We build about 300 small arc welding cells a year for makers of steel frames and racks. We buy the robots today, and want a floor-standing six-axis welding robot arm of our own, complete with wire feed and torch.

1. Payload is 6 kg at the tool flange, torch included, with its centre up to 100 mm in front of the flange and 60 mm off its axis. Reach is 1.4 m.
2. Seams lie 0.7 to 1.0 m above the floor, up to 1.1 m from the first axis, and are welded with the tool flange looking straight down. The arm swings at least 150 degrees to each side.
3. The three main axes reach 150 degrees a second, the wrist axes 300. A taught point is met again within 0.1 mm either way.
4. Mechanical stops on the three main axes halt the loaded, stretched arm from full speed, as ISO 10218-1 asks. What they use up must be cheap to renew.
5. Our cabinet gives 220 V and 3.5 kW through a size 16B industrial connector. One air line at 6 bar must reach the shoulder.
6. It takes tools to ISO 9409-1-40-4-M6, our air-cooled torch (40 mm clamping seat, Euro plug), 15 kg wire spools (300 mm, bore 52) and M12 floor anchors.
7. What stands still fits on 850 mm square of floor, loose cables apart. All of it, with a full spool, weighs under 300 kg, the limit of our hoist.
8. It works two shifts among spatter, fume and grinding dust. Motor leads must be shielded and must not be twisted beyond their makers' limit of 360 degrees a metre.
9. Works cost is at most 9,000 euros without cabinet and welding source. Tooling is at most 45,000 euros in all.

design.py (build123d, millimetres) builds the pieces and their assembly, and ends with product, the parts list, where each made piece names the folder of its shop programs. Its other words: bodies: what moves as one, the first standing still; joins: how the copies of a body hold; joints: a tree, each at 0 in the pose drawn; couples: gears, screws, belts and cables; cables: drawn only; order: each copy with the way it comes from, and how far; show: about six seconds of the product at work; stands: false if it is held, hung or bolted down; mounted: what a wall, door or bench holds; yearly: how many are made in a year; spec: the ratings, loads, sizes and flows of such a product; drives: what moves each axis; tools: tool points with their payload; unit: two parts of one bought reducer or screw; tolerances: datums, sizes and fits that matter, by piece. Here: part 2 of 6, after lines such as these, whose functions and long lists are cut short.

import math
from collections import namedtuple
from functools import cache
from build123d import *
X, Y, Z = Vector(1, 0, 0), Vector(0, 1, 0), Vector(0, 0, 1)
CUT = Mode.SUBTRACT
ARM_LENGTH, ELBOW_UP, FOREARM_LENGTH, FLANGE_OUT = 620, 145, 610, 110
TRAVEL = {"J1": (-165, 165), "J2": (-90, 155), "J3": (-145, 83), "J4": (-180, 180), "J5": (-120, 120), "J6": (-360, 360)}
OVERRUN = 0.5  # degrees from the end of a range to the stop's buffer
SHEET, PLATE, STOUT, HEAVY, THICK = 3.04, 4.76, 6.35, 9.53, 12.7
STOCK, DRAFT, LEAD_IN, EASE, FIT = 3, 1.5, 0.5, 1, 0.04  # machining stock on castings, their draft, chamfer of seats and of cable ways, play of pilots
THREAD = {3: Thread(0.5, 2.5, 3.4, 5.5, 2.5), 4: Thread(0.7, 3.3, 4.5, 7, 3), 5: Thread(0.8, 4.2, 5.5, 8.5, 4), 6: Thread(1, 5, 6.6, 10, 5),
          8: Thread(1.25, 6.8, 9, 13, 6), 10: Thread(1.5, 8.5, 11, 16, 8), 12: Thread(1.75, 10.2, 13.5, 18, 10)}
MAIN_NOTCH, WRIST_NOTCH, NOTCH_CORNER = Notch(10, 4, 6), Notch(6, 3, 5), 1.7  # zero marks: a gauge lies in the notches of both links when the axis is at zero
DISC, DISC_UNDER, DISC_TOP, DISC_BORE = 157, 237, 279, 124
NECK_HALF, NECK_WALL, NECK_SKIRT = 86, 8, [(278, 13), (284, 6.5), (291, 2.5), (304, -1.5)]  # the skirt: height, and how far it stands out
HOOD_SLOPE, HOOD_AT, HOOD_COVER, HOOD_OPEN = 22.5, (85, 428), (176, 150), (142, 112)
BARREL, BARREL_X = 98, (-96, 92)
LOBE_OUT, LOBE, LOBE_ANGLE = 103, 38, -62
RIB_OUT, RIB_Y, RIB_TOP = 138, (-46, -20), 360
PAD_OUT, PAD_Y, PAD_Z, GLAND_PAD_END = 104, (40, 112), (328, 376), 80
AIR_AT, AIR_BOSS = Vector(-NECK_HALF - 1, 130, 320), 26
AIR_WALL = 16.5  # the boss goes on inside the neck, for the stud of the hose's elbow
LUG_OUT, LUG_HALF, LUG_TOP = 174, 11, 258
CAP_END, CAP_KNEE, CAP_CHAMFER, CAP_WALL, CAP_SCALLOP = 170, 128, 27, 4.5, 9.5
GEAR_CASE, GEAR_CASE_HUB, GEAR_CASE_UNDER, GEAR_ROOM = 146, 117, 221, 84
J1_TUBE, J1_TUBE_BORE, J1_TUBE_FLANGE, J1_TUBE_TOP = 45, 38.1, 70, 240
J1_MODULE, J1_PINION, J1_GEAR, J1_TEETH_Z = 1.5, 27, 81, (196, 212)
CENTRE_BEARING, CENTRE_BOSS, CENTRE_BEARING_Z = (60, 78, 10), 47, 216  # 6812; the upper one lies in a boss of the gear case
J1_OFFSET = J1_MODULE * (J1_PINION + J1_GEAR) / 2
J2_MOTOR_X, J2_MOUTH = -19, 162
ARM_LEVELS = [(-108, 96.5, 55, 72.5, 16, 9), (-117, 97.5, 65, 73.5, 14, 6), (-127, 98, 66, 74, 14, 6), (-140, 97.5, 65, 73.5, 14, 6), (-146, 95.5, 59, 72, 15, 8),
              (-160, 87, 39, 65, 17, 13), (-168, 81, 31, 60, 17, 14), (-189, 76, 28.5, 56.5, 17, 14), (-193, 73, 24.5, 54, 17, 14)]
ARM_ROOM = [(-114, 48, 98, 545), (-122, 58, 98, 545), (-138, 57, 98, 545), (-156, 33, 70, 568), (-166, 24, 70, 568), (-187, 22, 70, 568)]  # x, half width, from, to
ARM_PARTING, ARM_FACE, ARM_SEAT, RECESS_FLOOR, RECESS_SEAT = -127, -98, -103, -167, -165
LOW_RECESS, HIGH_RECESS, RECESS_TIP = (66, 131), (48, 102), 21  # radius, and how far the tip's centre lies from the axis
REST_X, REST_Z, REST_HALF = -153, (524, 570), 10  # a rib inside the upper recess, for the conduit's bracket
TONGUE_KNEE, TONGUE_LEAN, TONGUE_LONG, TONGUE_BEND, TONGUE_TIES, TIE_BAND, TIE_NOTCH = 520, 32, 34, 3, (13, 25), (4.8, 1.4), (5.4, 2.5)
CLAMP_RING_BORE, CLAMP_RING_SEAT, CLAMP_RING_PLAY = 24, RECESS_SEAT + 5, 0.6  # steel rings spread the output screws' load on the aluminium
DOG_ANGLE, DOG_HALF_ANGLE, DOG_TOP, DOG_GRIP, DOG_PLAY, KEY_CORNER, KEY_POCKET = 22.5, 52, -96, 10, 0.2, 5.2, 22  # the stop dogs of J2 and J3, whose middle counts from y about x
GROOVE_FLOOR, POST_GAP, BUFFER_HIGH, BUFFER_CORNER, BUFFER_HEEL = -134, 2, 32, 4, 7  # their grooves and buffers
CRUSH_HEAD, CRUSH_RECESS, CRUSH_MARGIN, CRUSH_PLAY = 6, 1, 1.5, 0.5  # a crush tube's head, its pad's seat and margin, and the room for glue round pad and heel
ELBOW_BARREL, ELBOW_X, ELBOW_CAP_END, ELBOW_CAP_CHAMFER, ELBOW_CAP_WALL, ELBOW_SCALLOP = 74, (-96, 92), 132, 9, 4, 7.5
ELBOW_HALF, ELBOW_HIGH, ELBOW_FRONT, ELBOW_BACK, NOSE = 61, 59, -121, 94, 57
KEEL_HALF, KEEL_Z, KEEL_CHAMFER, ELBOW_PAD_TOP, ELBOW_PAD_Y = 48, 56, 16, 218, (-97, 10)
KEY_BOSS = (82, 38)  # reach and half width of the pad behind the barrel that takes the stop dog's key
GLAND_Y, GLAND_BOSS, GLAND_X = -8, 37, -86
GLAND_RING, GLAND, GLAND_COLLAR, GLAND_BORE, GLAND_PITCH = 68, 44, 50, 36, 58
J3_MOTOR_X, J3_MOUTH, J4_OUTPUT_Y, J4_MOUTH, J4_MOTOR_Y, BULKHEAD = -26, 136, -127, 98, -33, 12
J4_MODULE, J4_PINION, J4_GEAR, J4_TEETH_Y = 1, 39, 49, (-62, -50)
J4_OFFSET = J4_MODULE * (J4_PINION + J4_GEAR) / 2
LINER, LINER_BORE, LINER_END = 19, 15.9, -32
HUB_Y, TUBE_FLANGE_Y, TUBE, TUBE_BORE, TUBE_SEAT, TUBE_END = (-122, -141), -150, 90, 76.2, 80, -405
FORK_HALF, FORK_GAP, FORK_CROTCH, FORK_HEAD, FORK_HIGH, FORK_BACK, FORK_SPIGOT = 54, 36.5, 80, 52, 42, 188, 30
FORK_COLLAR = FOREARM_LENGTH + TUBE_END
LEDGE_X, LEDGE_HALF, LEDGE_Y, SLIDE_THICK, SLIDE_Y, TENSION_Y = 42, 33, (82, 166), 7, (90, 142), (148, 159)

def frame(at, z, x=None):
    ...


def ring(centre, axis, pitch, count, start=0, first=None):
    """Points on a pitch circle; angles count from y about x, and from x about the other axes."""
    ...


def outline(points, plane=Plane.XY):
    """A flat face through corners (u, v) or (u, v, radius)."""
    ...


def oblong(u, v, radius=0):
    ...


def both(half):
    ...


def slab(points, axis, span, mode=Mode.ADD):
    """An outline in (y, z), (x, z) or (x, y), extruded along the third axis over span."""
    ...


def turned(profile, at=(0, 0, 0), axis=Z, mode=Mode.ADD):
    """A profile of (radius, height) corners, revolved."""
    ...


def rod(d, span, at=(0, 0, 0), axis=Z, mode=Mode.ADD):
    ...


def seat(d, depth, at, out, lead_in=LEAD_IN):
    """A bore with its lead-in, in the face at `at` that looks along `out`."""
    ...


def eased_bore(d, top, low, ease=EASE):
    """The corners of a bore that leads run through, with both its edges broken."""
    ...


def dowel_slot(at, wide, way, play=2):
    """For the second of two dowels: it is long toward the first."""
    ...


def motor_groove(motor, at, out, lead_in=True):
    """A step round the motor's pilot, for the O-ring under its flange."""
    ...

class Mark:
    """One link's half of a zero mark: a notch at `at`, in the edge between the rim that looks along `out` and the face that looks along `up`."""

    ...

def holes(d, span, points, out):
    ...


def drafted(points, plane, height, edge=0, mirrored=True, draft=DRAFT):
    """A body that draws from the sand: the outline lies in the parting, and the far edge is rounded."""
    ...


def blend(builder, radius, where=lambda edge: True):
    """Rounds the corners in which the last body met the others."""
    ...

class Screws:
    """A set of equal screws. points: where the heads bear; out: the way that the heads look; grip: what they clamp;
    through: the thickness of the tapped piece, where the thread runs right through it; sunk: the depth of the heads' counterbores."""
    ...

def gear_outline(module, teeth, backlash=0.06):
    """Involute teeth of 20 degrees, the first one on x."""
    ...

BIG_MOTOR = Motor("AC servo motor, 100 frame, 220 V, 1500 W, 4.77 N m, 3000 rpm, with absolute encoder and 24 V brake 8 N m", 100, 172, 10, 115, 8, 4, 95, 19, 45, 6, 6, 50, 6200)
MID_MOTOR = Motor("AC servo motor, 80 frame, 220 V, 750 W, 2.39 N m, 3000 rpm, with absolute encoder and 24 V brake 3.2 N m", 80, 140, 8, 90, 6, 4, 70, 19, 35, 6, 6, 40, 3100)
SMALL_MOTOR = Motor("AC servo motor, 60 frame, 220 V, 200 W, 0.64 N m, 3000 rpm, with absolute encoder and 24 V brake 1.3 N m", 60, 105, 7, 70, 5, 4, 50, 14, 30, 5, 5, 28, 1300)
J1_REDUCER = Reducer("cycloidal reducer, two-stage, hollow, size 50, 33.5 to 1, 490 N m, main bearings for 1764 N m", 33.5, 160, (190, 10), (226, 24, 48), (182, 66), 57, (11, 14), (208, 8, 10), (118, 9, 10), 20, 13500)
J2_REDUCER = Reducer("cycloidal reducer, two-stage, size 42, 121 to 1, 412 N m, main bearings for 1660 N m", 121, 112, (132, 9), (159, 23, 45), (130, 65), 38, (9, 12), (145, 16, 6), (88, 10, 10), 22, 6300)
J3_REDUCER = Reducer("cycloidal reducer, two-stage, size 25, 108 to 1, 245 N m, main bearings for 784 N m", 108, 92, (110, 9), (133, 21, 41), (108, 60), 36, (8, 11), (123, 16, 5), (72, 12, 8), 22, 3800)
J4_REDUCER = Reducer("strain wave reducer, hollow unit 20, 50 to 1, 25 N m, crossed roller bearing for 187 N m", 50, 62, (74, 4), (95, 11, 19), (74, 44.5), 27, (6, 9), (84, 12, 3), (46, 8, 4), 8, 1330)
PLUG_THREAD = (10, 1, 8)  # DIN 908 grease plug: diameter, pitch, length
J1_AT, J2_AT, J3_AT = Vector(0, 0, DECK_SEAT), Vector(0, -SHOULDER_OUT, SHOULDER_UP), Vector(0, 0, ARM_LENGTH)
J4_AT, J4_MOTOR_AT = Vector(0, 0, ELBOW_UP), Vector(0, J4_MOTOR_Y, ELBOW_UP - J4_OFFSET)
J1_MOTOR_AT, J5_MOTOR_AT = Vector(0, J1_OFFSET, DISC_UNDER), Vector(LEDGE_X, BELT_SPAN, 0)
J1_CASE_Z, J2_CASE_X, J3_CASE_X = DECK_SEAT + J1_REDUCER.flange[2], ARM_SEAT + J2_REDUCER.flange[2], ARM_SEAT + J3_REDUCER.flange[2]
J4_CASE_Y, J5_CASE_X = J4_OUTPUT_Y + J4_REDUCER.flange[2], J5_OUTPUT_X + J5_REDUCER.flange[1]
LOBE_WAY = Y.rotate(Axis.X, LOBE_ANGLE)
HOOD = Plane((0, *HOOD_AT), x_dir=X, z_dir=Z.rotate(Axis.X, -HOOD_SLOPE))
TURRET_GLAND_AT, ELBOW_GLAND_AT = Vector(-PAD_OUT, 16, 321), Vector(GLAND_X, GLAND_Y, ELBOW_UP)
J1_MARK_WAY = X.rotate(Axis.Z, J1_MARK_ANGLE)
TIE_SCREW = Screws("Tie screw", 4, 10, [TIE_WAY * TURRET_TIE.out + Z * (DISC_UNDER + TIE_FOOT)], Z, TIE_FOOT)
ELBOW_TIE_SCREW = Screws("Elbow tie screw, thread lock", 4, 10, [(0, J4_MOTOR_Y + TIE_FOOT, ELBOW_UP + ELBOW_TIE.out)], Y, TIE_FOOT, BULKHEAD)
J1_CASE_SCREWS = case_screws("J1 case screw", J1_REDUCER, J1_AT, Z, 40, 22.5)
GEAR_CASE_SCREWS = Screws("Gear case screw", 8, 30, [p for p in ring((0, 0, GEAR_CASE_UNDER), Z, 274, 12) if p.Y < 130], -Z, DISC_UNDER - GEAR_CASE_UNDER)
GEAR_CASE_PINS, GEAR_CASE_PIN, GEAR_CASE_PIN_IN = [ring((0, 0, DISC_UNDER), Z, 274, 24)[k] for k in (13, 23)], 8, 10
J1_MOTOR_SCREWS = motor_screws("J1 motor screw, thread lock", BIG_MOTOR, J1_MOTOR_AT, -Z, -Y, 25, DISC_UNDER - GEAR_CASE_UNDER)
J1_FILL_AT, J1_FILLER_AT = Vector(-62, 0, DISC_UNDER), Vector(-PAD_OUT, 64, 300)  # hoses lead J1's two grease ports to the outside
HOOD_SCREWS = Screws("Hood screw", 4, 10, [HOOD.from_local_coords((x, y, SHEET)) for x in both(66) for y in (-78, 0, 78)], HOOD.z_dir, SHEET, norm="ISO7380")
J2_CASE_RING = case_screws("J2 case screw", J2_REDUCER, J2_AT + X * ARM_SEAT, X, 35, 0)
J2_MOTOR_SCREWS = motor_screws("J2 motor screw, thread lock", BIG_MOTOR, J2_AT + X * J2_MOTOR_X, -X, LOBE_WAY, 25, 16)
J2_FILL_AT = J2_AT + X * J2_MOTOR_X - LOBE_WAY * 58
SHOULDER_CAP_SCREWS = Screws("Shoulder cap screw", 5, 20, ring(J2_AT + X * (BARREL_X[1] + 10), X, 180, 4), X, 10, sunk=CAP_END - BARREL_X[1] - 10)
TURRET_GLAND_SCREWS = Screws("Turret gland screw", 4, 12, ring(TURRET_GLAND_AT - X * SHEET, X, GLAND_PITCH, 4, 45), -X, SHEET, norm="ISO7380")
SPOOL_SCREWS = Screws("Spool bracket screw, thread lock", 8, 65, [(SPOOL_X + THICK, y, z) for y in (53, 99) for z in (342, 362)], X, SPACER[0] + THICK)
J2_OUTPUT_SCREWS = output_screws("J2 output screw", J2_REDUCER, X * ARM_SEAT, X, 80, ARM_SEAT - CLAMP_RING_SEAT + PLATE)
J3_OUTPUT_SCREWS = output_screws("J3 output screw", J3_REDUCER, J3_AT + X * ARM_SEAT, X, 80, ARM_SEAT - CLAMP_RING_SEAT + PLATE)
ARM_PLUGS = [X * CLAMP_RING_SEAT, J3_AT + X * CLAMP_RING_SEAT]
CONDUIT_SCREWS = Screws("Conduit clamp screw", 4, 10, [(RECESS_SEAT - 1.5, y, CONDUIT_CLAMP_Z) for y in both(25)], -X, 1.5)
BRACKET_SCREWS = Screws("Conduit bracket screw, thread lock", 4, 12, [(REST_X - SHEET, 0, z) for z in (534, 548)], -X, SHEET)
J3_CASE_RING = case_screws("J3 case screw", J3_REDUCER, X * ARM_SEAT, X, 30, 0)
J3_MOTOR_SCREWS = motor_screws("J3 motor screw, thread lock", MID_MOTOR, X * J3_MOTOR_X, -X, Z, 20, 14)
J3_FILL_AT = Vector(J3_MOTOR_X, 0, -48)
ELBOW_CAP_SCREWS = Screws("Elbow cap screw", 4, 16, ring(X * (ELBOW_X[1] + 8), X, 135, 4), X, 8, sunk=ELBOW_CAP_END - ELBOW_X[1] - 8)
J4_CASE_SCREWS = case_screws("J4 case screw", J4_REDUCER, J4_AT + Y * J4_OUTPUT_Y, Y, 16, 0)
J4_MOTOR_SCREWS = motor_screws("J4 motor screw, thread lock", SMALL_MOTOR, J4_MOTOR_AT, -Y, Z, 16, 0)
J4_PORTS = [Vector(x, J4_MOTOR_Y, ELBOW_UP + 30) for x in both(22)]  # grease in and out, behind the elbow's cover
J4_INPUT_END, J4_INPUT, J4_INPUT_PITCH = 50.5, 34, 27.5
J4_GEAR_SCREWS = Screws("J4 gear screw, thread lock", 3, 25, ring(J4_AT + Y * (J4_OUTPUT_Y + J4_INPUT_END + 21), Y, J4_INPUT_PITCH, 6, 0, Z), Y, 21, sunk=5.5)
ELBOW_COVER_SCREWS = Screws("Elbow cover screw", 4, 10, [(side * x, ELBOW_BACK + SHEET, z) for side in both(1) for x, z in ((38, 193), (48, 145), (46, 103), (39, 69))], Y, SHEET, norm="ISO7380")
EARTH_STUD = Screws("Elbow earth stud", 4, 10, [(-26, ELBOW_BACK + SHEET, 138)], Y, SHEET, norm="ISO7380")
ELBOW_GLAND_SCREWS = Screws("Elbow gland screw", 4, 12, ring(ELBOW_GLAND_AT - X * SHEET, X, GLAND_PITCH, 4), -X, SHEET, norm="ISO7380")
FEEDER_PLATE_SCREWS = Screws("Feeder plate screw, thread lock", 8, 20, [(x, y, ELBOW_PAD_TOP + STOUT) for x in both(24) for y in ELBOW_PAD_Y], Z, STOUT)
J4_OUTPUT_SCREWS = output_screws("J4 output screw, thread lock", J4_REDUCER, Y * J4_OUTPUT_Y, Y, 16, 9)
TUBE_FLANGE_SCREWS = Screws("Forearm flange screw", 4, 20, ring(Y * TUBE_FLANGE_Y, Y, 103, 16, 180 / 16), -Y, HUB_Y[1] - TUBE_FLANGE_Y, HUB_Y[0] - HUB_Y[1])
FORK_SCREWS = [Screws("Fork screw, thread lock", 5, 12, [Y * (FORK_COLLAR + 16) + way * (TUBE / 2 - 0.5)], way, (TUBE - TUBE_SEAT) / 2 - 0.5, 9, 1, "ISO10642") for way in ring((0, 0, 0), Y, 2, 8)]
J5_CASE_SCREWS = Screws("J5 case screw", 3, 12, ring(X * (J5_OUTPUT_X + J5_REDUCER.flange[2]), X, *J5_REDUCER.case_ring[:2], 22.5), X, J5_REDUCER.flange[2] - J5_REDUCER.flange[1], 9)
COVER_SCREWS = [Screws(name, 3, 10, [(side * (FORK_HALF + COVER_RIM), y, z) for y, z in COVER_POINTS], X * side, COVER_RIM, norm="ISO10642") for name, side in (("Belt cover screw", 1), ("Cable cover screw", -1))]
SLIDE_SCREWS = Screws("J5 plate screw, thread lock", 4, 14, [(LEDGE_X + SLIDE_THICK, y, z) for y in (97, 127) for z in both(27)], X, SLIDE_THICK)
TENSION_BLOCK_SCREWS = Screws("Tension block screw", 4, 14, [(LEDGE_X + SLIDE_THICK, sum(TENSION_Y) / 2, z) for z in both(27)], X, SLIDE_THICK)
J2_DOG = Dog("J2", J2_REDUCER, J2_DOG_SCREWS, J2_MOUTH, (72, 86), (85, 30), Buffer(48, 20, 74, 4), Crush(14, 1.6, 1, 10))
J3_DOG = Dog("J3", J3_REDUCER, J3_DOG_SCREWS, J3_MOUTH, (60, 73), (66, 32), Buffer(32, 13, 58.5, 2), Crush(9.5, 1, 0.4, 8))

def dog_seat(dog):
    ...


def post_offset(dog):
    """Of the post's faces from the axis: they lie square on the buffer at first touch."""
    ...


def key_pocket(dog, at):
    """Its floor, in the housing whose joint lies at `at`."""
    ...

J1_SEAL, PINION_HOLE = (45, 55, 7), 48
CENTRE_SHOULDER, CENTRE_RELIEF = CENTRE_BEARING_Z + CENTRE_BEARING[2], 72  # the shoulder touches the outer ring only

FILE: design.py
@cache
def gear_case_skin():
    """As cast, with stock on both flanges and in the pilot; it draws along z."""
    top, under, low, pilot = DISC_UNDER + STOCK, GEAR_CASE_UNDER - STOCK, J1_CASE_Z - STOCK, J1_REDUCER.spigot[0] / 2 - STOCK
    with BuildPart() as skin:
        turned([(0, top), (GEAR_CASE, top), (GEAR_CASE - 0.6, under), (GEAR_CASE_HUB + 1, under, 3), (GEAR_CASE_HUB - 0.5, low), (pilot, low), (pilot - 0.6, J1_CASE_Z + 17),
                (GEAR_ROOM, J1_CASE_Z + 24), (GEAR_ROOM - 1, GEAR_CASE_UNDER, 5), (CENTRE_BOSS, GEAR_CASE_UNDER, 3), (CENTRE_BOSS - 0.5, CENTRE_BEARING_Z - STOCK), (0, CENTRE_BEARING_Z - STOCK)])
    return skin.part


def make_j1_gear_case():
    with BuildPart() as case:
        add(gear_case_skin())
        rod(2 * GEAR_CASE + 4, (DISC_UNDER, DISC_UNDER + 5), mode=CUT)
        rod(2 * GEAR_CASE, (J1_CASE_Z - 5, J1_CASE_Z), mode=CUT)
        turned(oblong((GEAR_CASE_HUB + 4.5, GEAR_CASE + 2), (GEAR_CASE_UNDER - 5, GEAR_CASE_UNDER)), mode=CUT)
        seat(J1_REDUCER.spigot[0], 24, Z * J1_CASE_Z, -Z)
        rod(BIG_MOTOR.pilot, (-4, 0), J1_MOTOR_AT, Z, CUT)
        motor_groove(BIG_MOTOR, J1_MOTOR_AT, Z)
        rod(PINION_HOLE, (J1_TEETH_Z[0] - 6, DISC_UNDER), (0, J1_OFFSET, 0), mode=CUT)
        seat(J1_SEAL[1], J1_SEAL[2] + 0.5, Z * DISC_UNDER, Z)
        rod(J1_TUBE + 3, (GEAR_CASE_UNDER - 1, DISC_UNDER), mode=CUT)
        rod(2 * CENTRE_BOSS + 1, (CENTRE_BEARING_Z - 5, CENTRE_BEARING_Z), mode=CUT)
        seat(CENTRE_BEARING[1], CENTRE_BEARING[2], Z * CENTRE_BEARING_Z, -Z)
        rod(CENTRE_RELIEF, (CENTRE_SHOULDER, CENTRE_SHOULDER + 1), mode=CUT)
        holes(GEAR_CASE_PIN, (-GEAR_CASE_PIN_IN, 0), GEAR_CASE_PINS, Z)
        holes(PLUG_THREAD[0], (GEAR_CASE_UNDER - DISC_UNDER, 0), [J1_FILL_AT], Z)
        GEAR_CASE_SCREWS.clear()
        J1_MOTOR_SCREWS.tapped()
        J1_CASE_SCREWS.tapped()
        TIE_SCREW.tapped()
    return case.part


def lobed(inset=0, plane=Plane.XY):
    """The shoulder's end about J2, in (y, z): the barrel, and the lobe that the motor's leads run in."""
    with BuildSketch() as shape:
        Circle(BARREL - 1.5 - inset)
        SlotCenterPoint((LOBE_WAY.Y * LOBE_OUT / 2, LOBE_WAY.Z * LOBE_OUT / 2), (LOBE_WAY.Y * LOBE_OUT, LOBE_WAY.Z * LOBE_OUT), 2 * (LOBE - inset + 0.35 * max(inset - 6, 0)))
        fillet([v for v in shape.vertices() if abs(math.hypot(v.X, v.Y) - BARREL + 1.5 + inset) < 0.01 and v.Y < -10], 14 + inset)
    return plane * shape.face()


def across(x, at=(0, 0, 0)):
    return Plane((x, Vector(at).Y, Vector(at).Z), x_dir=Y, z_dir=X)


def on_hood(along, up):
    point = HOOD.from_local_coords((0, along, up))
    return point.Y, point.Z


HOOD_WINDOW = oblong(both(HOOD_OPEN[1] / 2), both(HOOD_OPEN[0] / 2), 10)
MOTOR_WELL = oblong(both(BIG_MOTOR.size / 2 + 4), (20, J1_OFFSET + BIG_MOTOR.size / 2 + 4), 10)


@cache
def turret_skin():
    """As cast: it draws along x, to both sides."""
    left, right, under = BARREL_X[0] - STOCK, BARREL_X[1] + STOCK, DISC_UNDER - STOCK
    neck = [(-119, DISC_TOP - 9), (-122, 305, 70), (-190, 395), (-150, 500), (*on_hood(-175, STOCK + 2.5), 0), (*on_hood(100, STOCK + 2.5), 18), (177, 322, 40), (134, DISC_TOP - 9)]
    with BuildPart() as skin:
        add(drafted(neck, Plane.YZ, NECK_HALF, 14, False))
        turned([(0, 0), (BARREL + 0.8, 0), (BARREL - 1, -left), (0, -left)], J2_AT, X)
        blend(skin, 8, lambda edge: edge.center().X > 1)
        mirror(about=Plane.YZ)
        rod(2 * BARREL + 4, (right, 1 - left), J2_AT, X, CUT)
        turned([(0, under - 5), (DISC, under - 5), (DISC, DISC_TOP, 4), (30, DISC_TOP + 5), (0, DISC_TOP + 5)])
        slab([(0, under - 2.8), (DISC + 3, under + 0.2), (DISC + 3, under - 9), (-DISC - 3, under - 9), (-DISC - 3, under + 0.2)], Y, both(DISC + 3), CUT)
        loft([outline([(-NECK_HALF - out, -118 - out, 17 + out), (0, -121 - out), (NECK_HALF + out, -118 - out, 17 + out), (NECK_HALF + out, 117 + out, 17 + out), (0, 120 + out), (-NECK_HALF - out, 117 + out, 17 + out)], Plane.XY.offset(z))
              for z, out in NECK_SKIRT], ruled=True)
        add(drafted(lobed(-0.9), across(60, J2_AT), right - 60, 0, False))
        add(drafted(oblong(RIB_Y, (DISC_TOP - 12, RIB_TOP + STOCK + 2), 9), across(70), RIB_OUT - 70, 5, False))
        add(drafted(oblong(PAD_Y, PAD_Z, 6), across(70), PAD_OUT + STOCK - 70, 0, False))
        left_side = Plane((-70, 0, 0), x_dir=-Y, z_dir=-X)
        add(drafted(oblong((-RIB_Y[1], -RIB_Y[0]), (DISC_TOP - 12, RIB_TOP + STOCK + 2), 9), left_side, RIB_OUT - 70, 5, False))
        add(drafted(oblong((-GLAND_PAD_END, -RIB_Y[1] + 8), (DISC_TOP - 8, PAD_Z[1]), 8), left_side, PAD_OUT + STOCK - 70, 0, False))
        turned([(0, -10), (AIR_BOSS / 2 + 0.5, -10), (AIR_BOSS / 2 - 0.5, STOCK), (0, STOCK)], AIR_AT, -X)
        add(drafted(oblong((-LUG_OUT, -DISC + 8), (under + 1, LUG_TOP), 2), Plane.YZ, LUG_HALF, 1.5))
    return skin.part


@cache
def turret_core():
    """Disc, neck, hood and shoulder are one room, with prints below, in the hood and at both ends of the barrel."""
    wall, floor, right = NECK_WALL, J2_MOTOR_X + STOCK, BARREL_X[1]
    with BuildPart() as neck:
        slab([(-108, DISC_TOP - 20), (-112, 308, 70), (-172, 390), (-130, 470), on_hood(-170, -12), (*on_hood(90, -12), 12), (166, 326, 30), (124, DISC_TOP + 2), (110, DISC_TOP - 20)], X, both(NECK_HALF - wall))
        fillet(neck.faces().filter_by(Axis.X).edges(), 8)
        rod(2 * BARREL - 8, (-100, floor), J2_AT, X, CUT)
        turned([(0, 0), (AIR_BOSS / 2, 0), (AIR_BOSS / 2 - 2, AIR_WALL, 2), (0, AIR_WALL)], AIR_AT, X, CUT)
    with BuildSketch() as lobe:
        SlotCenterPoint((LOBE_WAY.Y * 80, LOBE_WAY.Z * 80), (LOBE_WAY.Y * LOBE_OUT, LOBE_WAY.Z * LOBE_OUT), 2 * (LOBE - wall - 4))
    with BuildPart() as core:
        turned([(0, DISC_UNDER - 40), (DISC_BORE, DISC_UNDER - 40), (DISC_BORE, DISC_TOP - wall, 6), (0, DISC_TOP - wall + 3)])
        slab(MOTOR_WELL, Z, (DISC_UNDER - 40, DISC_TOP + 50))
        add(neck.part)
        extrude(outline(HOOD_WINDOW, HOOD.offset(-20)), amount=55)
        mouth, spigot, pilot = J2_MOUTH / 2 - STOCK, J2_REDUCER.spigot[0] / 2 - STOCK, BIG_MOTOR.pilot / 2 - STOCK
        turned([(0, -135), (mouth - 1, -135), (mouth, BARREL_X[0]), (mouth, J2_CASE_X - STOCK), (spigot, J2_CASE_X - STOCK), (spigot, J2_MOTOR_X - 16 - STOCK), (pilot, J2_MOTOR_X - 16 - STOCK), (pilot, floor),
                (BARREL - wall, floor, 6), (BARREL - wall, right - 30), (BARREL - 15, right - 20), (BARREL - 15, right + 5), (BARREL - 16, right + 40), (0, right + 40)], J2_AT, X)
        extrude(across(60, J2_AT) * lobe.face(), amount=right - 45, dir=X)
    return core.part


TURRET_PAD_FACES = {1: oblong((PAD_Y[0] - 2, PAD_Y[1] + 2), (PAD_Z[0] - 2, PAD_Z[1] + 2)), -1: oblong((RIB_Y[1] + 0.5, GLAND_PAD_END + 2), (DISC_TOP + 6, PAD_Z[1] + 2), 6.5)}
RIB_SEAT, J2_SPOT = oblong((RIB_Y[0] - 8, RIB_Y[1] + 8), (RIB_TOP, RIB_TOP + 16), 6.5), 136
TURRET_PIN_SLOT, TURRET_PIN_DEEP = dowel_slot(GEAR_CASE_PINS[1], GEAR_CASE_PIN + 0.03, X), 12
TURRET_MARKS = [Mark(MAIN_NOTCH, J1_MARK_WAY * DISC + Z * DISC_UNDER, J1_MARK_WAY, -Z), Mark(MAIN_NOTCH, J2_AT + (BARREL_X[0], 1 - BARREL, 0), -Y, -X)]
FILLER_WALL = PAD_OUT - NECK_HALF + NECK_WALL

def make_turret():
    left, right = BARREL_X
    with BuildPart() as turret:
        add(turret_skin())
        add(turret_core(), mode=CUT)
        rod(2 * LUG_OUT + 20, (DISC_UNDER - 12, DISC_UNDER), mode=CUT)
        rod(2 * BARREL + 2, (left - 5, left), J2_AT, X, CUT)
        extrude(lobed(-2, across(right, J2_AT)), amount=5, mode=CUT)
        extrude(outline(oblong(both(NECK_HALF + 4), (-HOOD_COVER[0] / 2 - 12, 130)), HOOD), amount=12, mode=CUT)
        slab(TURRET_PAD_FACES[1], X, (PAD_OUT, PAD_OUT + 5), CUT)
        slab(TURRET_PAD_FACES[-1], X, (-PAD_OUT - 5, -PAD_OUT), CUT)
        slab(RIB_SEAT, X, (-RIB_OUT - 2, -PAD_OUT), CUT)
        seat(J2_MOUTH, J2_CASE_X - left, J2_AT + X * left, -X)
        extrude(key_pocket(J2_DOG, J2_AT), amount=dog_seat(J2_DOG) - left + 1, dir=-X, mode=CUT)
        seat(J2_REDUCER.spigot[0], J2_MOTOR_X - 16 - J2_CASE_X, J2_AT + X * J2_CASE_X, -X)
        rod(BIG_MOTOR.pilot, (J2_MOTOR_X - 17, J2_MOTOR_X + 4), J2_AT, X, CUT)
        rod(J2_SPOT, (J2_MOTOR_X, J2_MOTOR_X + 5), J2_AT, X, CUT)
        motor_groove(BIG_MOTOR, J2_AT + X * J2_MOTOR_X, X)
        seat(GLAND_COLLAR, 3, TURRET_GLAND_AT, -X)
        rod(GLAND_BORE, (0, PAD_OUT - NECK_HALF + NECK_WALL + 1), TURRET_GLAND_AT, X, CUT)
        holes(PLUG_THREAD[0], (-17, 0), [J2_FILL_AT], X)
        rod(AIR_BOSS + 2, (0, STOCK + 1), AIR_AT, -X, CUT)
        for port, wall in ((AIR_AT, AIR_WALL), (J1_FILLER_AT, FILLER_WALL)):
            holes(PLUG_THREAD[0], (0, wall + 1), [port], X)
        holes(GEAR_CASE_PIN + 0.03, (0, TURRET_PIN_DEEP), GEAR_CASE_PINS[:1], Z)
        slab(TURRET_PIN_SLOT, Z, (DISC_UNDER, DISC_UNDER + TURRET_PIN_DEEP), CUT)
        for mark in TURRET_MARKS:
            mark.cut()
        for screws in TURRET_TAPPED:
            screws.tapped()
    return turret.part


TURRET_TAPPED = (GEAR_CASE_SCREWS, HOOD_SCREWS, J2_CASE_RING, J2_MOTOR_SCREWS, SHOULDER_CAP_SCREWS, TURRET_GLAND_SCREWS, SPOOL_SCREWS)


def make_hood_cover():
    with BuildPart() as cover:
        extrude(outline(oblong(both(HOOD_COVER[1] / 2), both(HOOD_COVER[0] / 2), 10), HOOD), amount=SHEET)
        HOOD_SCREWS.clear()
    return cover.part


def scallops(screws, centre, end, radius):
    """Cast pockets in a cap, open to the side, with stock on the screws' seats."""
    for p in screws.points:
        mouth = Plane((end + 1, p.Y, p.Z), x_dir=(0, p.Y - centre.Y, p.Z - centre.Z), z_dir=-X)
        add(drafted(oblong((-radius, 3 * radius), both(radius), radius - 0.2), mouth, end - p.X - 0.6, 2, False, 1.1), mode=CUT)


def behind_scallops(screws, rim, end, radius):
    for p in screws.points:
        turned([(0, rim - 1), (radius - (end - rim) / 50, rim - 1), (radius, end), (0, end)], (0, p.Y, p.Z), X, CUT)


CAP_RIM = BARREL_X[1] - STOCK


@cache
def shoulder_cap_skin():
    with BuildPart() as skin:
        loft([lobed(inset, across(x, J2_AT)) for x, inset in ((CAP_RIM, -0.2), (CAP_KNEE, 1), (CAP_END - 2, CAP_CHAMFER), (CAP_END, CAP_CHAMFER + 3))], ruled=True)
        scallops(SHOULDER_CAP_SCREWS, J2_AT, CAP_END, CAP_SCALLOP)
    return skin.part


@cache
def shoulder_cap_core():
    with BuildPart() as core:
        loft([lobed(inset, across(x, J2_AT)) for x, inset in ((CAP_RIM, CAP_WALL - 0.4), (CAP_KNEE - 1.5, CAP_WALL + 1), (CAP_END - CAP_WALL - 1.5, CAP_WALL + CAP_CHAMFER - 0.5), (CAP_END - CAP_WALL, CAP_WALL + CAP_CHAMFER + 2.5))], ruled=True)
        behind_scallops(SHOULDER_CAP_SCREWS, CAP_RIM, CAP_END, CAP_SCALLOP + CAP_WALL)
    return core.part


def make_shoulder_cap():
    with BuildPart() as cap:
        add(shoulder_cap_skin())
        add(shoulder_cap_core(), mode=CUT)
        rod(320, (CAP_RIM - 1, BARREL_X[1]), J2_AT, X, CUT)
        SHOULDER_CAP_SCREWS.clear()
    return cap.part


def make_gland_ring():
    with BuildPart() as clamp:
        turned(oblong((GLAND / 2 + 0.3, GLAND_RING / 2), (0, SHEET)))
        holes(THREAD[4].clear, (0, SHEET), ring((0, 0, 0), Z, GLAND_PITCH, 4, 45), Z)
    return clamp.part


# A pinion stands with its hub's end on z = 0, toward the motor. hub: (diameter, length); screw: (thread, z)
Pinion = namedtuple("Pinion", "motor module teeth hub face screw gap")
J1_DRIVER = Pinion(BIG_MOTOR, J1_MODULE, J1_PINION, (35, 18), 18, (5, 9), 6)
J4_DRIVER = Pinion(SMALL_MOTOR, J4_MODULE, J4_PINION, (28, 12), 14, (4, 6), 4)


def keyway_depth(motor):
    return motor.shaft / 2 + {6: 2.8, 5: 2.3}[motor.key]  # DIN 6885


def pinion(p):
    length = p.hub[1] + p.face
    with BuildPart() as gear:
        rod(p.hub[0], (0, p.hub[1]))
        extrude(Plane.XY.offset(p.hub[1]) * gear_outline(p.module, p.teeth), amount=p.face, dir=Z)
        seat(p.motor.shaft, length, (0, 0, 0), -Z)
        slab(oblong((0, keyway_depth(p.motor)), both(p.motor.key / 2)), Z, (0, length), CUT)
        holes(p.screw[0], (0, p.hub[0]), [(0, 0, p.screw[1])], X)
    return gear.part


def make_j1_pinion():
    return pinion(J1_DRIVER)


# ---------------------------------------------------------------- Lower arm

def arm_outline(x, low, waist, high, lean_low, lean_high):
    """Two round heads and the waist that flows between them."""
    def flank(radius, lean, z, way):
        lean = math.radians(lean)
        start = (radius * math.cos(lean), z + way * radius * math.sin(lean))
        corner = (waist, start[1] + way * (start[0] - waist) / math.tan(lean))
        return [start, corner, corner, (waist, corner[1] + way * 85)]

    below, above = flank(low, lean_low, 0, 1), flank(high, lean_high, ARM_LENGTH, -1)[::-1]
    left_below, left_above = [(-y, z) for y, z in below[::-1]], [(-y, z) for y, z in above[::-1]]
    return across(x) * Face(Wire([
        Edge.make_three_point_arc(left_below[-1], (0, -low), below[0]), Edge.make_bezier(*below), Edge.make_line(below[-1], above[0]), Edge.make_bezier(*above),
        Edge.make_three_point_arc(above[-1], (0, ARM_LENGTH + high), left_above[0]), Edge.make_bezier(*left_above), Edge.make_line(left_above[-1], left_below[0]), Edge.make_bezier(*left_below)]))


def teardrop(radius, reach, z, way):
    """A recess, in (y, z): round about the axis at z, drawn out to a tip along the arm."""
    lean = math.asin((radius - RECESS_TIP) / reach)
    head, tip = (radius * math.cos(lean), z + way * radius * math.sin(lean)), (RECESS_TIP * math.cos(lean), z + way * (reach + RECESS_TIP * math.sin(lean)))
    return Face(Wire([Edge.make_three_point_arc((-head[0], head[1]), (0, z - way * radius), head), Edge.make_line(head, tip),
                      Edge.make_three_point_arc(tip, (0, z + way * (reach + RECESS_TIP)), (-tip[0], tip[1])), Edge.make_line((-tip[0], tip[1]), (-head[0], head[1]))]))


# Each head: its centre, radius, reducer, the (inner, outer) radii of its groove, its recess, its dog, the way that the dog turns in it, and its clamp ring's diameter
Head = namedtuple("Head", "at radius reducer groove recess dog way ring")
ARM_HEADS = [Head(Vector(0, 0, 0), 96, J2_REDUCER, (61, 89), LOW_RECESS, J2_DOG, -1, 108), Head(J3_AT, 72, J3_REDUCER, (50, 67), HIGH_RECESS, J3_DOG, 1, 90)]
ARM_POCKET, ARM_POCKET_FLOOR = 50, -147
ARM_MARKS = [Mark(MAIN_NOTCH, head.at + (ARM_FACE, -head.radius, 0), -Y, X) for head in ARM_HEADS]


def buffer_angles(head):
    """Where the two buffers lie across the radius, from y about x: the post's faces meet them square OVERRUN past the range."""
    dog, block = head.dog, head.dog.buffer
    corner = Vector(block.at - block.wide / 2 + BUFFER_CORNER, block.long / 2 - BUFFER_CORNER)
    lead = math.degrees(math.atan2(corner.Y, corner.X) - math.asin((post_offset(dog) - BUFFER_CORNER) / corner.length))
    ends = sorted(head.way * end for end in TRAVEL[dog.joint])
    return [DOG_ANGLE + end + side * (OVERRUN + dog.post[1] + lead) for end, side in zip(ends, both(1))]


def dog_groove(head, x, stock=0):
    """The post's way, as a face at x; each round end closes in on a buffer's heel."""
    (inner, outer), block = head.groove, head.dog.buffer
    middle, half = (inner + outer) / 2, (outer - inner) / 2
    past = math.degrees(math.asin((block.long / 2 - BUFFER_HEEL - math.sqrt(half ** 2 - block.wide ** 2 / 4)) / middle))
    low, high = buffer_angles(head)
    with BuildSketch() as slot:
        SlotArc(Edge.make_circle(middle, start_angle=low - past, end_angle=high + past), 2 * (half - stock))
    return across(x, head.at) * slot.face()


def buffer_places(head):
    return [Pos(head.at) * Rot(angle, 0, 0) * Pos(GROOVE_FLOOR, head.dog.buffer.at, 0) for angle in buffer_angles(head)]


def heel_pockets(head):
    """Their floors."""
    block = head.dog.buffer
    return [place * outline(oblong(both(block.wide / 2), sorted((side * block.long / 2, side * (block.long / 2 - block.wide - 2))), BUFFER_CORNER), Plane.YZ) for place, side in zip(buffer_places(head), both(1))]


# A crush tube stands with its heel on z = 0, the back of its pocket, and its head toward the post.
def crush_places(head):
    return [place * frame((BUFFER_HIGH / 2, 0, side * head.dog.buffer.long / 2), -Z * side, X) for place, side in zip(buffer_places(head), both(1))]


def crush_half(dog):
    return (dog.buffer.wide - CRUSH_PLAY) / 2


def pad_seat(dog):
    return dog.buffer.long - dog.buffer.pad


def crush_neck(dog):
    """The outside diameter of the wall that folds, and its span."""
    return dog.tube.bore + 2 * dog.tube.wall, (dog.tube.heel, pad_seat(dog) - CRUSH_HEAD)


def pad_size(dog):
    return [size - 2 * CRUSH_MARGIN for size in (BUFFER_HIGH, dog.buffer.wide)]


def pad_outline(dog, play=0):
    return oblong(*[both((size + play) / 2) for size in pad_size(dog)], BUFFER_CORNER)


def crush_tube(dog):
    """In a crash at speed it folds and spares the arm; tube and pad are then renewed. Both are bedded in epoxy. The bar is normalised."""
    half, top, (outside, neck) = crush_half(dog), pad_seat(dog) + CRUSH_RECESS, crush_neck(dog)
    with BuildPart() as tube:
        slab([(-half, 0, BUFFER_CORNER), (half, 0, BUFFER_CORNER), (half, top), (-half, top)], X, both(BUFFER_HIGH / 2))
        turned(oblong((outside / 2, BUFFER_HIGH), neck, dog.tube.root), mode=CUT)
        rod(dog.tube.bore, (0, neck[1]), mode=CUT)
        slab(pad_outline(dog, CRUSH_PLAY), Z, (pad_seat(dog), top), CUT)
    return tube.part


def make_j2_crush_tube():
    """One tube of each lot is crushed by 11 on a press, and must take 330 J or more, at 39 kN at most; a harder lot gets a thinner wall."""
    return crush_tube(J2_DOG)


def make_j3_crush_tube():
    """One tube of each lot is crushed by 5 on a press, and must take 82 J or more, at 20.5 kN at most; a harder lot gets a thinner wall."""
    return crush_tube(J3_DOG)


def dog_buffer(dog):
    with BuildPart() as pad:
        slab(pad_outline(dog), Z, (0, dog.buffer.pad))
    return pad.part


def make_j2_dog_buffer():
    return dog_buffer(J2_DOG)


def make_j3_dog_buffer():
    return dog_buffer(J3_DOG)


@cache
def arm_skin():
    """As cast: it draws along x."""
    face = ARM_FACE + STOCK
    with BuildPart() as skin:
        loft([arm_outline(*level) for level in ARM_LEVELS], ruled=True)
        for head in ARM_HEADS:
            turned([(0, ARM_PARTING + 8), (head.radius + 0.2, ARM_PARTING + 8), (head.radius - 0.4, face), (0, face)], head.at, X)
            deep = min(2 * (head.groove[1] - head.groove[0] - 2 * STOCK) - 6, face - ARM_PARTING - 1)
            extrude(dog_groove(head, face, STOCK), amount=deep, dir=-X, taper=2 * DRAFT, mode=CUT)
    return skin.part


def arm_pocket(at):
    """The core, with its print, of the grease pocket behind a reducer's output."""
    face = ARM_FACE + STOCK
    return turned([(0, ARM_POCKET_FLOOR), (ARM_POCKET / 2 - 2, ARM_POCKET_FLOOR, 6), (ARM_POCKET / 2, face), (ARM_POCKET / 2 - 2, face + 30), (0, face + 30)], at, X, Mode.PRIVATE)


@cache
def arm_core():
    """The conduit's way between the two recesses, which are its prints."""
    with BuildPart() as core:
        loft([outline(oblong(both(half), (start, end), 16), across(x)) for x, half, start, end in ARM_ROOM], ruled=True)
        for recess, z, way in ((LOW_RECESS, 0, 1), (HIGH_RECESS, ARM_LENGTH, -1)):
            extrude(across(RECESS_FLOOR) * teardrop(*recess, z, way), amount=ARM_LEVELS[-1][0] - RECESS_FLOOR, dir=X)
        add(drafted(oblong(both(REST_HALF + 2), (REST_Z[0], REST_Z[1] + 10), 6), Plane(X * ARM_ROOM[0][0], x_dir=-Y, z_dir=-X), ARM_ROOM[0][0] - REST_X + STOCK, 0, False), mode=CUT)
    return core.part


REST_SEAT = oblong(both(REST_HALF + 3), (REST_Z[0] - 3, REST_Z[1] - 8), 6.5)


def make_lower_arm():
    with BuildPart() as arm:
        add(arm_skin())
        add(arm_core(), mode=CUT)
        for head, mark in zip(ARM_HEADS, ARM_MARKS):
            add(arm_pocket(head.at), mode=CUT)
            rod(2 * head.radius + 4, (ARM_FACE, ARM_FACE + 5), head.at, X, CUT)
            seat(head.reducer.output, ARM_FACE - ARM_SEAT, head.at + X * ARM_FACE, X)
            rod(2 * head.recess[0] - 3, (RECESS_FLOOR - 1, RECESS_SEAT), head.at, X, CUT)
            rod(head.ring + CLAMP_RING_PLAY, (RECESS_SEAT, CLAMP_RING_SEAT), head.at, X, CUT)
            extrude([dog_groove(head, GROOVE_FLOOR), *heel_pockets(head)], amount=ARM_FACE - GROOVE_FLOOR, dir=X, mode=CUT)
            mark.cut()
        slab(REST_SEAT, X, (REST_X - STOCK - 1, REST_X), CUT)
        holes(10, (RECESS_FLOOR - RECESS_SEAT - 1, 0), CONDUIT_SCREWS.mouths, X)
        holes(PLUG_THREAD[0], (0, ARM_POCKET_FLOOR - CLAMP_RING_SEAT + 1), ARM_PLUGS, X)
        J2_OUTPUT_SCREWS.clear()
        J3_OUTPUT_SCREWS.clear()
        CONDUIT_SCREWS.tapped()
        BRACKET_SCREWS.tapped()
    return arm.part


# The bracket's tongue, on its outer face at the knee: z runs up the conduit, and -x to its middle
TONGUE = Pos(REST_X - SHEET, 0, TONGUE_KNEE) * Rot(0, -TONGUE_LEAN, 0)
BRACKET_TOP = BRACKET_SCREWS.points[1].Z + 7


def make_conduit_bracket():
    """Two ties hold the conduit on its tongue, where it leaves the arm toward the elbow."""
    tip, inner_tip = [(TONGUE * Pos(x, 0, -TONGUE_LONG)).position for x in (0, SHEET)]
    inner_knee = TONGUE_KNEE + SHEET * math.tan(math.radians(TONGUE_LEAN / 2))
    with BuildPart() as bracket:
        slab([(REST_X, BRACKET_TOP), (REST_X - SHEET, BRACKET_TOP), (REST_X - SHEET, TONGUE_KNEE, TONGUE_BEND + SHEET), (tip.X, tip.Z), (inner_tip.X, inner_tip.Z), (REST_X, inner_knee, TONGUE_BEND)], Y, both(REST_HALF))
        with Locations(*[TONGUE * Pos(SHEET / 2, y, -down) for y in both(REST_HALF) for down in TONGUE_TIES]):
            Box(2 * SHEET, 2 * TIE_NOTCH[1], TIE_NOTCH[0], mode=CUT)
        BRACKET_SCREWS.clear()
    return bracket.part


def clamp_ring(head):
    pitch, count, m = head.reducer.output_ring
    with BuildPart() as washer:
        turned(oblong((CLAMP_RING_BORE / 2, head.ring / 2), (0, PLATE)))
        holes(THREAD[m].clear, (0, PLATE), ring((0, 0, 0), Z, pitch, count), Z)
    return washer.part


def make_j2_clamp_ring():
    return clamp_ring(ARM_HEADS[0])


def make_j3_clamp_ring():
    return clamp_ring(ARM_HEADS[1])


# ---------------------------------------------------------------- Elbow

def keyhole_window(half, keel, top, step, low, radius):
    return [(-keel, low, radius), (keel, low, radius), (keel, step, 2), (half, step + 8, radius), (half, top, radius), (-half, top, radius), (-half, step + 8, radius), (-keel, step, 2)]


ELBOW_WINDOW = keyhole_window(40, 33, 187, 104, 67, 5)
ELBOW_COVER = keyhole_window(53, 44, 198, 88, 63, 5)
J4_SEAL, J4_PINION_HOLE, J3_SPOT = (19, 27, 6), 44, 112
J4_MOTOR_SEAT = oblong(both(32), (ELBOW_UP - J4_OFFSET - 32, ELBOW_UP + 40), 9.6)
J4_SEAL_AT, J4_SEAL_SPOT, J4_SEAL_WAY = J4_AT + Y * (J4_MOTOR_Y - BULKHEAD + 1), 34, 22  # the seal is pressed in from the nose, against a shoulder
KEEL_FRONT = [(-68, -5), (-104, 112)]
ELBOW_MARKS = [Mark(MAIN_NOTCH, (ELBOW_X[0], 1 - ELBOW_BARREL, 0), -Y, -X), Mark(WRIST_NOTCH, J4_AT + (-NOSE, ELBOW_FRONT, 0), -X, -Y)]


def keel_corner(x, back, chamfer):
    """A wedge along the front edge of the neck, whose corner lies at x, and `back` behind the neck's front."""
    low, high = (Vector(0, *p) for p in KEEL_FRONT)
    along = (high - low).normalized()
    return extrude(outline([(x - chamfer - 4, back - 4), (x + 4, back - 4), (x + 4, back + chamfer + 4)], Plane(low - along * 20, x_dir=X, z_dir=along)), amount=(high - low).length + 40, dir=along, mode=Mode.PRIVATE)


@cache
def elbow_skin():
    """As cast: it draws along x, to both sides."""
    left, right, front, back = ELBOW_X[0] - STOCK, ELBOW_X[1] + STOCK, ELBOW_FRONT - STOCK, ELBOW_BACK + STOCK + 1
    low, high = ELBOW_UP - ELBOW_HIGH - 1, ELBOW_UP + ELBOW_HIGH + 1
    left_side = Plane((-30, 0, 0), x_dir=-Y, z_dir=-X)
    with BuildPart() as box:
        add(drafted([(front - 12, low, 11), (back, low, 11), (back, high, 11), (front - 12, high, 11)], Plane.YZ, ELBOW_HALF, 9, draft=1))
        turned([(0, 30), (GLAND_BOSS + 2, 30), (GLAND_BOSS - 1, STOCK - GLAND_X), (0, STOCK - GLAND_X)], (0, GLAND_Y, ELBOW_UP), -X)
        blend(box, 10)
        turned([(0, front - 1), (20, front - 1), (NOSE, front), (NOSE + 0.5, ELBOW_FRONT + 4), (NOSE + 53, ELBOW_FRONT + 57), (NOSE + 53, back + 5), (0, back + 5)], J4_AT, Y, Mode.INTERSECT)
    with BuildPart() as neck:
        add(drafted([*KEEL_FRONT, (back - 0.4, 112), (back - 0.4, KEEL_Z, 10), (35, KEEL_Z), (0, -5)], Plane.YZ, KEEL_HALF, 8, False, 1))
        add(keel_corner(KEEL_HALF, 0, KEEL_CHAMFER), mode=CUT)
    with BuildPart() as skin:
        turned([(0, 0), (ELBOW_BARREL + 1.1, 0), (ELBOW_BARREL - 0.7, -left), (0, -left)], axis=X)
        add(neck.part)
        blend(skin, 7, lambda edge: edge.center().X > 1)
        mirror(about=Plane.YZ)
        rod(2 * ELBOW_BARREL + 4, (right, 1 - left), axis=X, mode=CUT)
        reach, half = KEY_BOSS
        pad = [(reach - 28, -half - 10), (reach, -half, 8), (reach, half, 8), (reach - 28, half + 10)]
        for way, long, draft in ((-1, -left, 1), (1, 20, 15)):
            add(drafted(pad, Plane((0, 0, 0), x_dir=Y.rotate(Axis.X, DOG_ANGLE), z_dir=X * way), long, 0, False, draft))
        add(box.part)
        for y in ELBOW_PAD_Y:
            add(drafted(oblong((y - 16, y + 16), (ELBOW_UP + 30, ELBOW_PAD_TOP + STOCK + 1), 4), Plane.YZ, 44, 2))
        add(drafted([(-GLAND_Y - 44, 50), (-GLAND_Y + 44, 50), (-GLAND_Y + 26, 105, 60), (-GLAND_Y + 30, ELBOW_UP), (-GLAND_Y - 30, ELBOW_UP), (-GLAND_Y - 26, 105, 60)], left_side, 46, 10, False))
    return skin.part


@cache
def elbow_core():
    """Barrel, neck and box are one room; the J4 gears have a chamber before the bulkhead."""
    floor, right, behind, before = J3_MOTOR_X + STOCK, ELBOW_X[1], J4_MOTOR_Y + STOCK, J4_MOTOR_Y - BULKHEAD
    mouth, spigot, pilot, wall = J3_MOUTH / 2 - STOCK, J3_REDUCER.spigot[0] / 2 - STOCK, MID_MOTOR.pilot / 2 - STOCK, J3_MOTOR_X - 14 - STOCK
    motor_z = J4_MOTOR_AT.Z
    with BuildPart() as neck:
        slab([(-56, 10), (-79, 67, 6), (40, 67), (40, 64), (20, 10)], X, (floor + 1, KEEL_HALF - 7.5))
        add(keel_corner(KEEL_HALF - 7.5, 7.5, KEEL_CHAMFER - 4), mode=CUT)
    with BuildPart() as core:
        turned([(0, -130), (mouth - 1, -130), (mouth, ELBOW_X[0]), (mouth, J3_CASE_X - STOCK), (spigot, J3_CASE_X - STOCK), (spigot, wall), (pilot, wall), (pilot, floor), (ELBOW_BARREL - 7, floor, 5),
                (ELBOW_BARREL - 7, right - 26), (ELBOW_BARREL - 13, right - 18), (ELBOW_BARREL - 13, right + 5), (ELBOW_BARREL - 14, right + 35), (0, right + 35)], axis=X)
        slab(keyhole_window(ELBOW_HALF - 7, KEEL_HALF - 7, ELBOW_UP + ELBOW_HIGH - 7, 92, KEEL_Z + 9, 8), Y, (behind, ELBOW_BACK - 13))
        add(neck.part)
        slab(ELBOW_WINDOW, Y, (ELBOW_BACK - 20, ELBOW_BACK + 35))
        slab([(-24, motor_z - 25, 14), (24, motor_z - 25, 14), (50, motor_z + 2, 14), (50, ELBOW_UP + 50, 14), (-50, ELBOW_UP + 50, 14), (-50, motor_z + 2, 14)], Y, (-84, before))
        rod(J4_REDUCER.spigot[0] - 2 * STOCK, (ELBOW_FRONT - 35, -80), J4_AT, Y)
        rod(J4_MOUTH - 2 * STOCK, (ELBOW_FRONT - 35, J4_CASE_Y - STOCK), J4_AT, Y)
        rod(J4_PINION_HOLE, (-BULKHEAD - 2, STOCK + 2), J4_MOTOR_AT, Y)
    return core.part


ELBOW_TAPPED = (J3_CASE_RING, J3_MOTOR_SCREWS, ELBOW_CAP_SCREWS, J4_CASE_SCREWS, J4_MOTOR_SCREWS, ELBOW_COVER_SCREWS, ELBOW_GLAND_SCREWS, FEEDER_PLATE_SCREWS, ELBOW_TIE_SCREW)

def make_elbow_housing():
    left, right = ELBOW_X
    with BuildPart() as elbow:
        add(elbow_skin())
        add(elbow_core(), mode=CUT)
        for span in ((left - 5, left), (right, right + 5)):
            rod(2 * math.hypot(*KEY_BOSS), span, axis=X, mode=CUT)
        seat(J3_MOUTH, J3_CASE_X - left, X * left, -X)
        extrude(key_pocket(J3_DOG, (0, 0, 0)), amount=dog_seat(J3_DOG) - left + 1, dir=-X, mode=CUT)
        seat(J3_REDUCER.spigot[0], J3_MOTOR_X - 14 - J3_CASE_X, X * J3_CASE_X, -X)
        rod(MID_MOTOR.pilot, (J3_MOTOR_X - 15, J3_MOTOR_X + 4), axis=X, mode=CUT)
        rod(J3_SPOT, (J3_MOTOR_X, J3_MOTOR_X + 5), axis=X, mode=CUT)
        motor_groove(MID_MOTOR, X * J3_MOTOR_X, X)
        holes(PLUG_THREAD[0], (-15, 0), [J3_FILL_AT], X)
        rod(2 * NOSE + 4, (ELBOW_FRONT - 8, ELBOW_FRONT), J4_AT, Y, CUT)
        seat(J4_MOUTH, J4_CASE_Y - ELBOW_FRONT, J4_AT + Y * ELBOW_FRONT, -Y)
        seat(J4_REDUCER.spigot[0], 28, J4_AT + Y * J4_CASE_Y, -Y)
        slab(oblong(both(70), (40, 215)), Y, (ELBOW_BACK, ELBOW_BACK + 8), CUT)
        slab(J4_MOTOR_SEAT, Y, (J4_MOTOR_Y, J4_MOTOR_Y + 5), CUT)
        rod(SMALL_MOTOR.pilot, (-4, 1), J4_MOTOR_AT, Y, CUT)
        motor_groove(SMALL_MOTOR, J4_MOTOR_AT, Y, False)
        rod(J4_SEAL_SPOT, (0, 2), J4_SEAL_AT, -Y, CUT)
        seat(J4_SEAL[1], J4_SEAL[2] + LEAD_IN, J4_SEAL_AT, -Y)
        rod(J4_SEAL_WAY, (0, BULKHEAD), J4_SEAL_AT, Y, CUT)
        holes(PLUG_THREAD[0], (-BULKHEAD - 1, 0), J4_PORTS, Y)
        slab(oblong(both(60), (-130, 40)), Z, (ELBOW_PAD_TOP, ELBOW_PAD_TOP + 8), CUT)
        rod(2 * GLAND_BOSS + 2, (0, 5), ELBOW_GLAND_AT, -X, CUT)
        seat(GLAND_COLLAR, 3, ELBOW_GLAND_AT, -X)
        rod(GLAND_BORE, (0, 8 - GLAND_X - ELBOW_HALF), ELBOW_GLAND_AT, X, CUT)
        for mark in ELBOW_MARKS:
            mark.cut()
        for screws in ELBOW_TAPPED:
            screws.tapped()
    return elbow.part


ELBOW_CAP_RIM, ELBOW_CAP = ELBOW_X[1] - STOCK, ELBOW_BARREL - 0.5


@cache
def elbow_cap_skin():
    end, bevel = ELBOW_CAP_END, ELBOW_CAP_CHAMFER
    with BuildPart() as skin:
        turned([(0, ELBOW_CAP_RIM), (ELBOW_CAP, ELBOW_CAP_RIM), (ELBOW_CAP - 1, end - bevel, 5), (ELBOW_CAP - bevel - 1, end, 4), (0, end)], axis=X)
        scallops(ELBOW_CAP_SCREWS, Vector(), end, ELBOW_SCALLOP)
    return skin.part


@cache
def elbow_cap_core():
    end, bevel, wall = ELBOW_CAP_END, ELBOW_CAP_CHAMFER, ELBOW_CAP_WALL
    with BuildPart() as core:
        turned([(0, ELBOW_CAP_RIM), (ELBOW_CAP - wall, ELBOW_CAP_RIM), (ELBOW_CAP - wall - 1, end - bevel - 2, 3), (ELBOW_CAP - bevel - 3, end - wall, 3), (0, end - wall)], axis=X)
        behind_scallops(ELBOW_CAP_SCREWS, ELBOW_CAP_RIM, end, ELBOW_SCALLOP + wall)
    return core.part


def make_elbow_cap():
    with BuildPart() as cap:
        add(elbow_cap_skin())
        add(elbow_cap_core(), mode=CUT)
        rod(160, (ELBOW_CAP_RIM - 1, ELBOW_X[1]), axis=X, mode=CUT)
        ELBOW_CAP_SCREWS.clear()
    return cap.part


def make_elbow_cover():
    with BuildPart() as cover:
        slab(ELBOW_COVER, Y, (ELBOW_BACK, ELBOW_BACK + SHEET))
        ELBOW_COVER_SCREWS.clear()
        EARTH_STUD.clear()
    return cover.part


def make_j4_pinion():
    return pinion(J4_DRIVER)


J4_GEAR_HUB, J4_GEAR_BORE, J4_GEAR_PILOT = 44, 21, 4
J4_GEAR_TEETH = [y - J4_OUTPUT_Y - J4_INPUT_END for y in J4_TEETH_Y]


def make_j4_gear():
    """Its floor lies on the end of the reducer's hollow input, z = 0."""
    low, top = J4_GEAR_TEETH
    with BuildPart() as gear:
        rod(J4_GEAR_HUB, (-J4_GEAR_PILOT, low))
        extrude(Plane.XY.offset(low) * gear_outline(J4_MODULE, J4_GEAR), amount=top - low, dir=Z)
        seat(J4_INPUT, J4_GEAR_PILOT, -Z * J4_GEAR_PILOT, -Z)
        rod(J4_GEAR_BORE, (0, top), mode=CUT)
        holes(THREAD[3].clear, (0, top), ring((0, 0, 0), Z, J4_INPUT_PITCH, 6), Z)
        rod(J4_INPUT + 1, (J4_GEAR_SCREWS.grip, top), mode=CUT)
    return gear.part


# ---------------------------------------------------------------- Forearm

HUB_SPIGOT, HUB_WEB, HUB_POCKET = HUB_Y[1] - 5, J4_OUTPUT_Y - J4_OUTPUT_SCREWS.grip, 60
HUB_MARK = Mark(WRIST_NOTCH, (-NOSE, HUB_Y[0], 0), -X, Y)


def make_forearm_hub():
    back, front = HUB_Y
    with BuildPart() as hub:
        turned([(0, back), (NOSE - 1, back), (NOSE, back - 1), (NOSE, front), (TUBE_SEAT / 2 - FIT / 2, front), (TUBE_SEAT / 2 - FIT / 2, HUB_SPIGOT + LEAD_IN), (TUBE_SEAT / 2 - FIT / 2 - LEAD_IN, HUB_SPIGOT), (0, HUB_SPIGOT)], axis=Y)
        rod(J4_REDUCER.front[0] + 4, (back - 2, back), axis=Y, mode=CUT)
        seat(J4_REDUCER.output, back - 2 - J4_OUTPUT_Y, Y * (back - 2), Y)
        rod(HUB_POCKET, (HUB_SPIGOT, HUB_WEB), axis=Y, mode=CUT)
        seat(LINER, J4_OUTPUT_Y - HUB_WEB, Y * HUB_WEB, -Y)
        HUB_MARK.cut()
        J4_OUTPUT_SCREWS.clear()
        TUBE_FLANGE_SCREWS.tapped()
    return hub.part


LINER_PROFILE = [(LINER / 2 + 3, HUB_WEB - 2), (LINER / 2 + 3, HUB_WEB), (LINER / 2 - 0.03, HUB_WEB), (LINER / 2 - 0.03, LINER_END - 5), (LINER / 2 - 0.7, LINER_END - 2)]


def make_j4_liner():
    """Keeps the wrist's leads off the spinning input; set into the hub with retaining compound."""
    with BuildPart() as liner:
        turned([*LINER_PROFILE, *eased_bore(LINER_BORE, LINER_END - 2, HUB_WEB - 2, LEAD_IN)], axis=Y)
    return liner.part


TUBE_PROFILE = [(NOSE, HUB_Y[1]), (NOSE, TUBE_FLANGE_Y + 1), (NOSE - 1, TUBE_FLANGE_Y), (TUBE / 2, TUBE_FLANGE_Y, 1.2), (TUBE / 2, TUBE_END)]


def make_forearm_tube():
    with BuildPart() as tube:
        turned([(TUBE_BORE / 2, HUB_Y[1]), *TUBE_PROFILE, (TUBE_BORE / 2, TUBE_END)], axis=Y)
        seat(TUBE_SEAT, 7, Y * HUB_Y[1], Y)
        seat(TUBE_SEAT, FORK_SPIGOT + 2, Y * TUBE_END, -Y)
        TUBE_FLANGE_SCREWS.clear()
        for screws in FORK_SCREWS:
            Screws(screws.name, screws.m, screws.length, [p - Y * FOREARM_LENGTH for p in screws.points], screws.out, screws.grip + 1, sunk=1, norm=screws.norm).clear()
    return tube.part


def keyhole(radius, half, end, corner, blend=20):
    """The fork's side in (y, z): round about J5, with a straight tail."""
    with BuildSketch() as shape:
        Circle(radius)
        Rectangle(end, 2 * half, align=(Align.MIN, Align.CENTER))
        fillet([v for v in shape.vertices() if 1 < v.X < radius and abs(v.Y) > 1], blend)
        fillet(shape.vertices().group_by(Axis.X)[-1], corner)
    return shape.face()


FORK_BULGE = [(84, 44, 41.5, 12), (130, 45, 45.5, 16), (172, 47, 51, 22), (192, 47, 49.5, 34), (FORK_COLLAR - 3, 46.5, 46.5, 44)]  # y, half width, half height, corner
FORK_BAY, FORK_BORE = (85, 181), 64
FORK_MARK = Mark(WRIST_NOTCH._replace(long=FORK_HALF - FORK_GAP), (FORK_HALF, 0, FORK_HEAD), Z, X)
LEDGE = oblong(LEDGE_Y, both(LEDGE_HALF), 5)


@cache
def fork_skin():
    """As cast: it draws along z, to both sides."""
    out, front, spigot, end = FORK_HALF + STOCK, -FORK_HEAD - 8, TUBE_SEAT / 2 + STOCK, FORK_COLLAR + FORK_SPIGOT + STOCK
    plan = [(out, front), (out, FORK_BACK + 2, 4), (-out, FORK_BACK + 2, 4), (-out, front), (-FORK_GAP, front), (-FORK_GAP, FORK_CROTCH, 4), (FORK_GAP, FORK_CROTCH, 4), (FORK_GAP, front)]
    with BuildPart() as skin:
        extrude(across(-out - 2) * keyhole(FORK_HEAD, FORK_HIGH, FORK_BACK + 12, 5), amount=2 * out + 4, dir=X)
        add(drafted(plan, Plane.XY, FORK_HEAD + 4, draft=1), mode=Mode.INTERSECT)
        loft([outline(oblong(both(wide), both(high), corner), Plane.XZ.offset(-y)) for y, wide, high, corner in FORK_BULGE])
        turned([(0, FORK_COLLAR - 8), (TUBE / 2 + 0.8, FORK_COLLAR - 8), (TUBE / 2 + 0.8, FORK_COLLAR + STOCK), (spigot, FORK_COLLAR + STOCK), (spigot, end + 4), (0, end + 4)], axis=Y)
        slab([(end + 1.2, 0), (end, 46), (end + 9, 46), (end + 9, -46), (end, -46)], X, both(50), CUT)
    return skin.part


@cache
def fork_core():
    with BuildPart() as core:
        slab(oblong(FORK_BAY, both(34), 8), X, (-FORK_HALF + 12, LEDGE_X - 13))
        slab(oblong((FORK_BAY[0] + 1, FORK_BAY[1] - 8), both(22), 4), X, both(FORK_HALF + 28))
        rod(FORK_BORE, (FORK_BAY[1] - 10, FORK_COLLAR + FORK_SPIGOT + 30), axis=Y)
    return core.part


FORK_TAPPED = (J5_CASE_SCREWS, *COVER_SCREWS, SLIDE_SCREWS, TENSION_BLOCK_SCREWS)
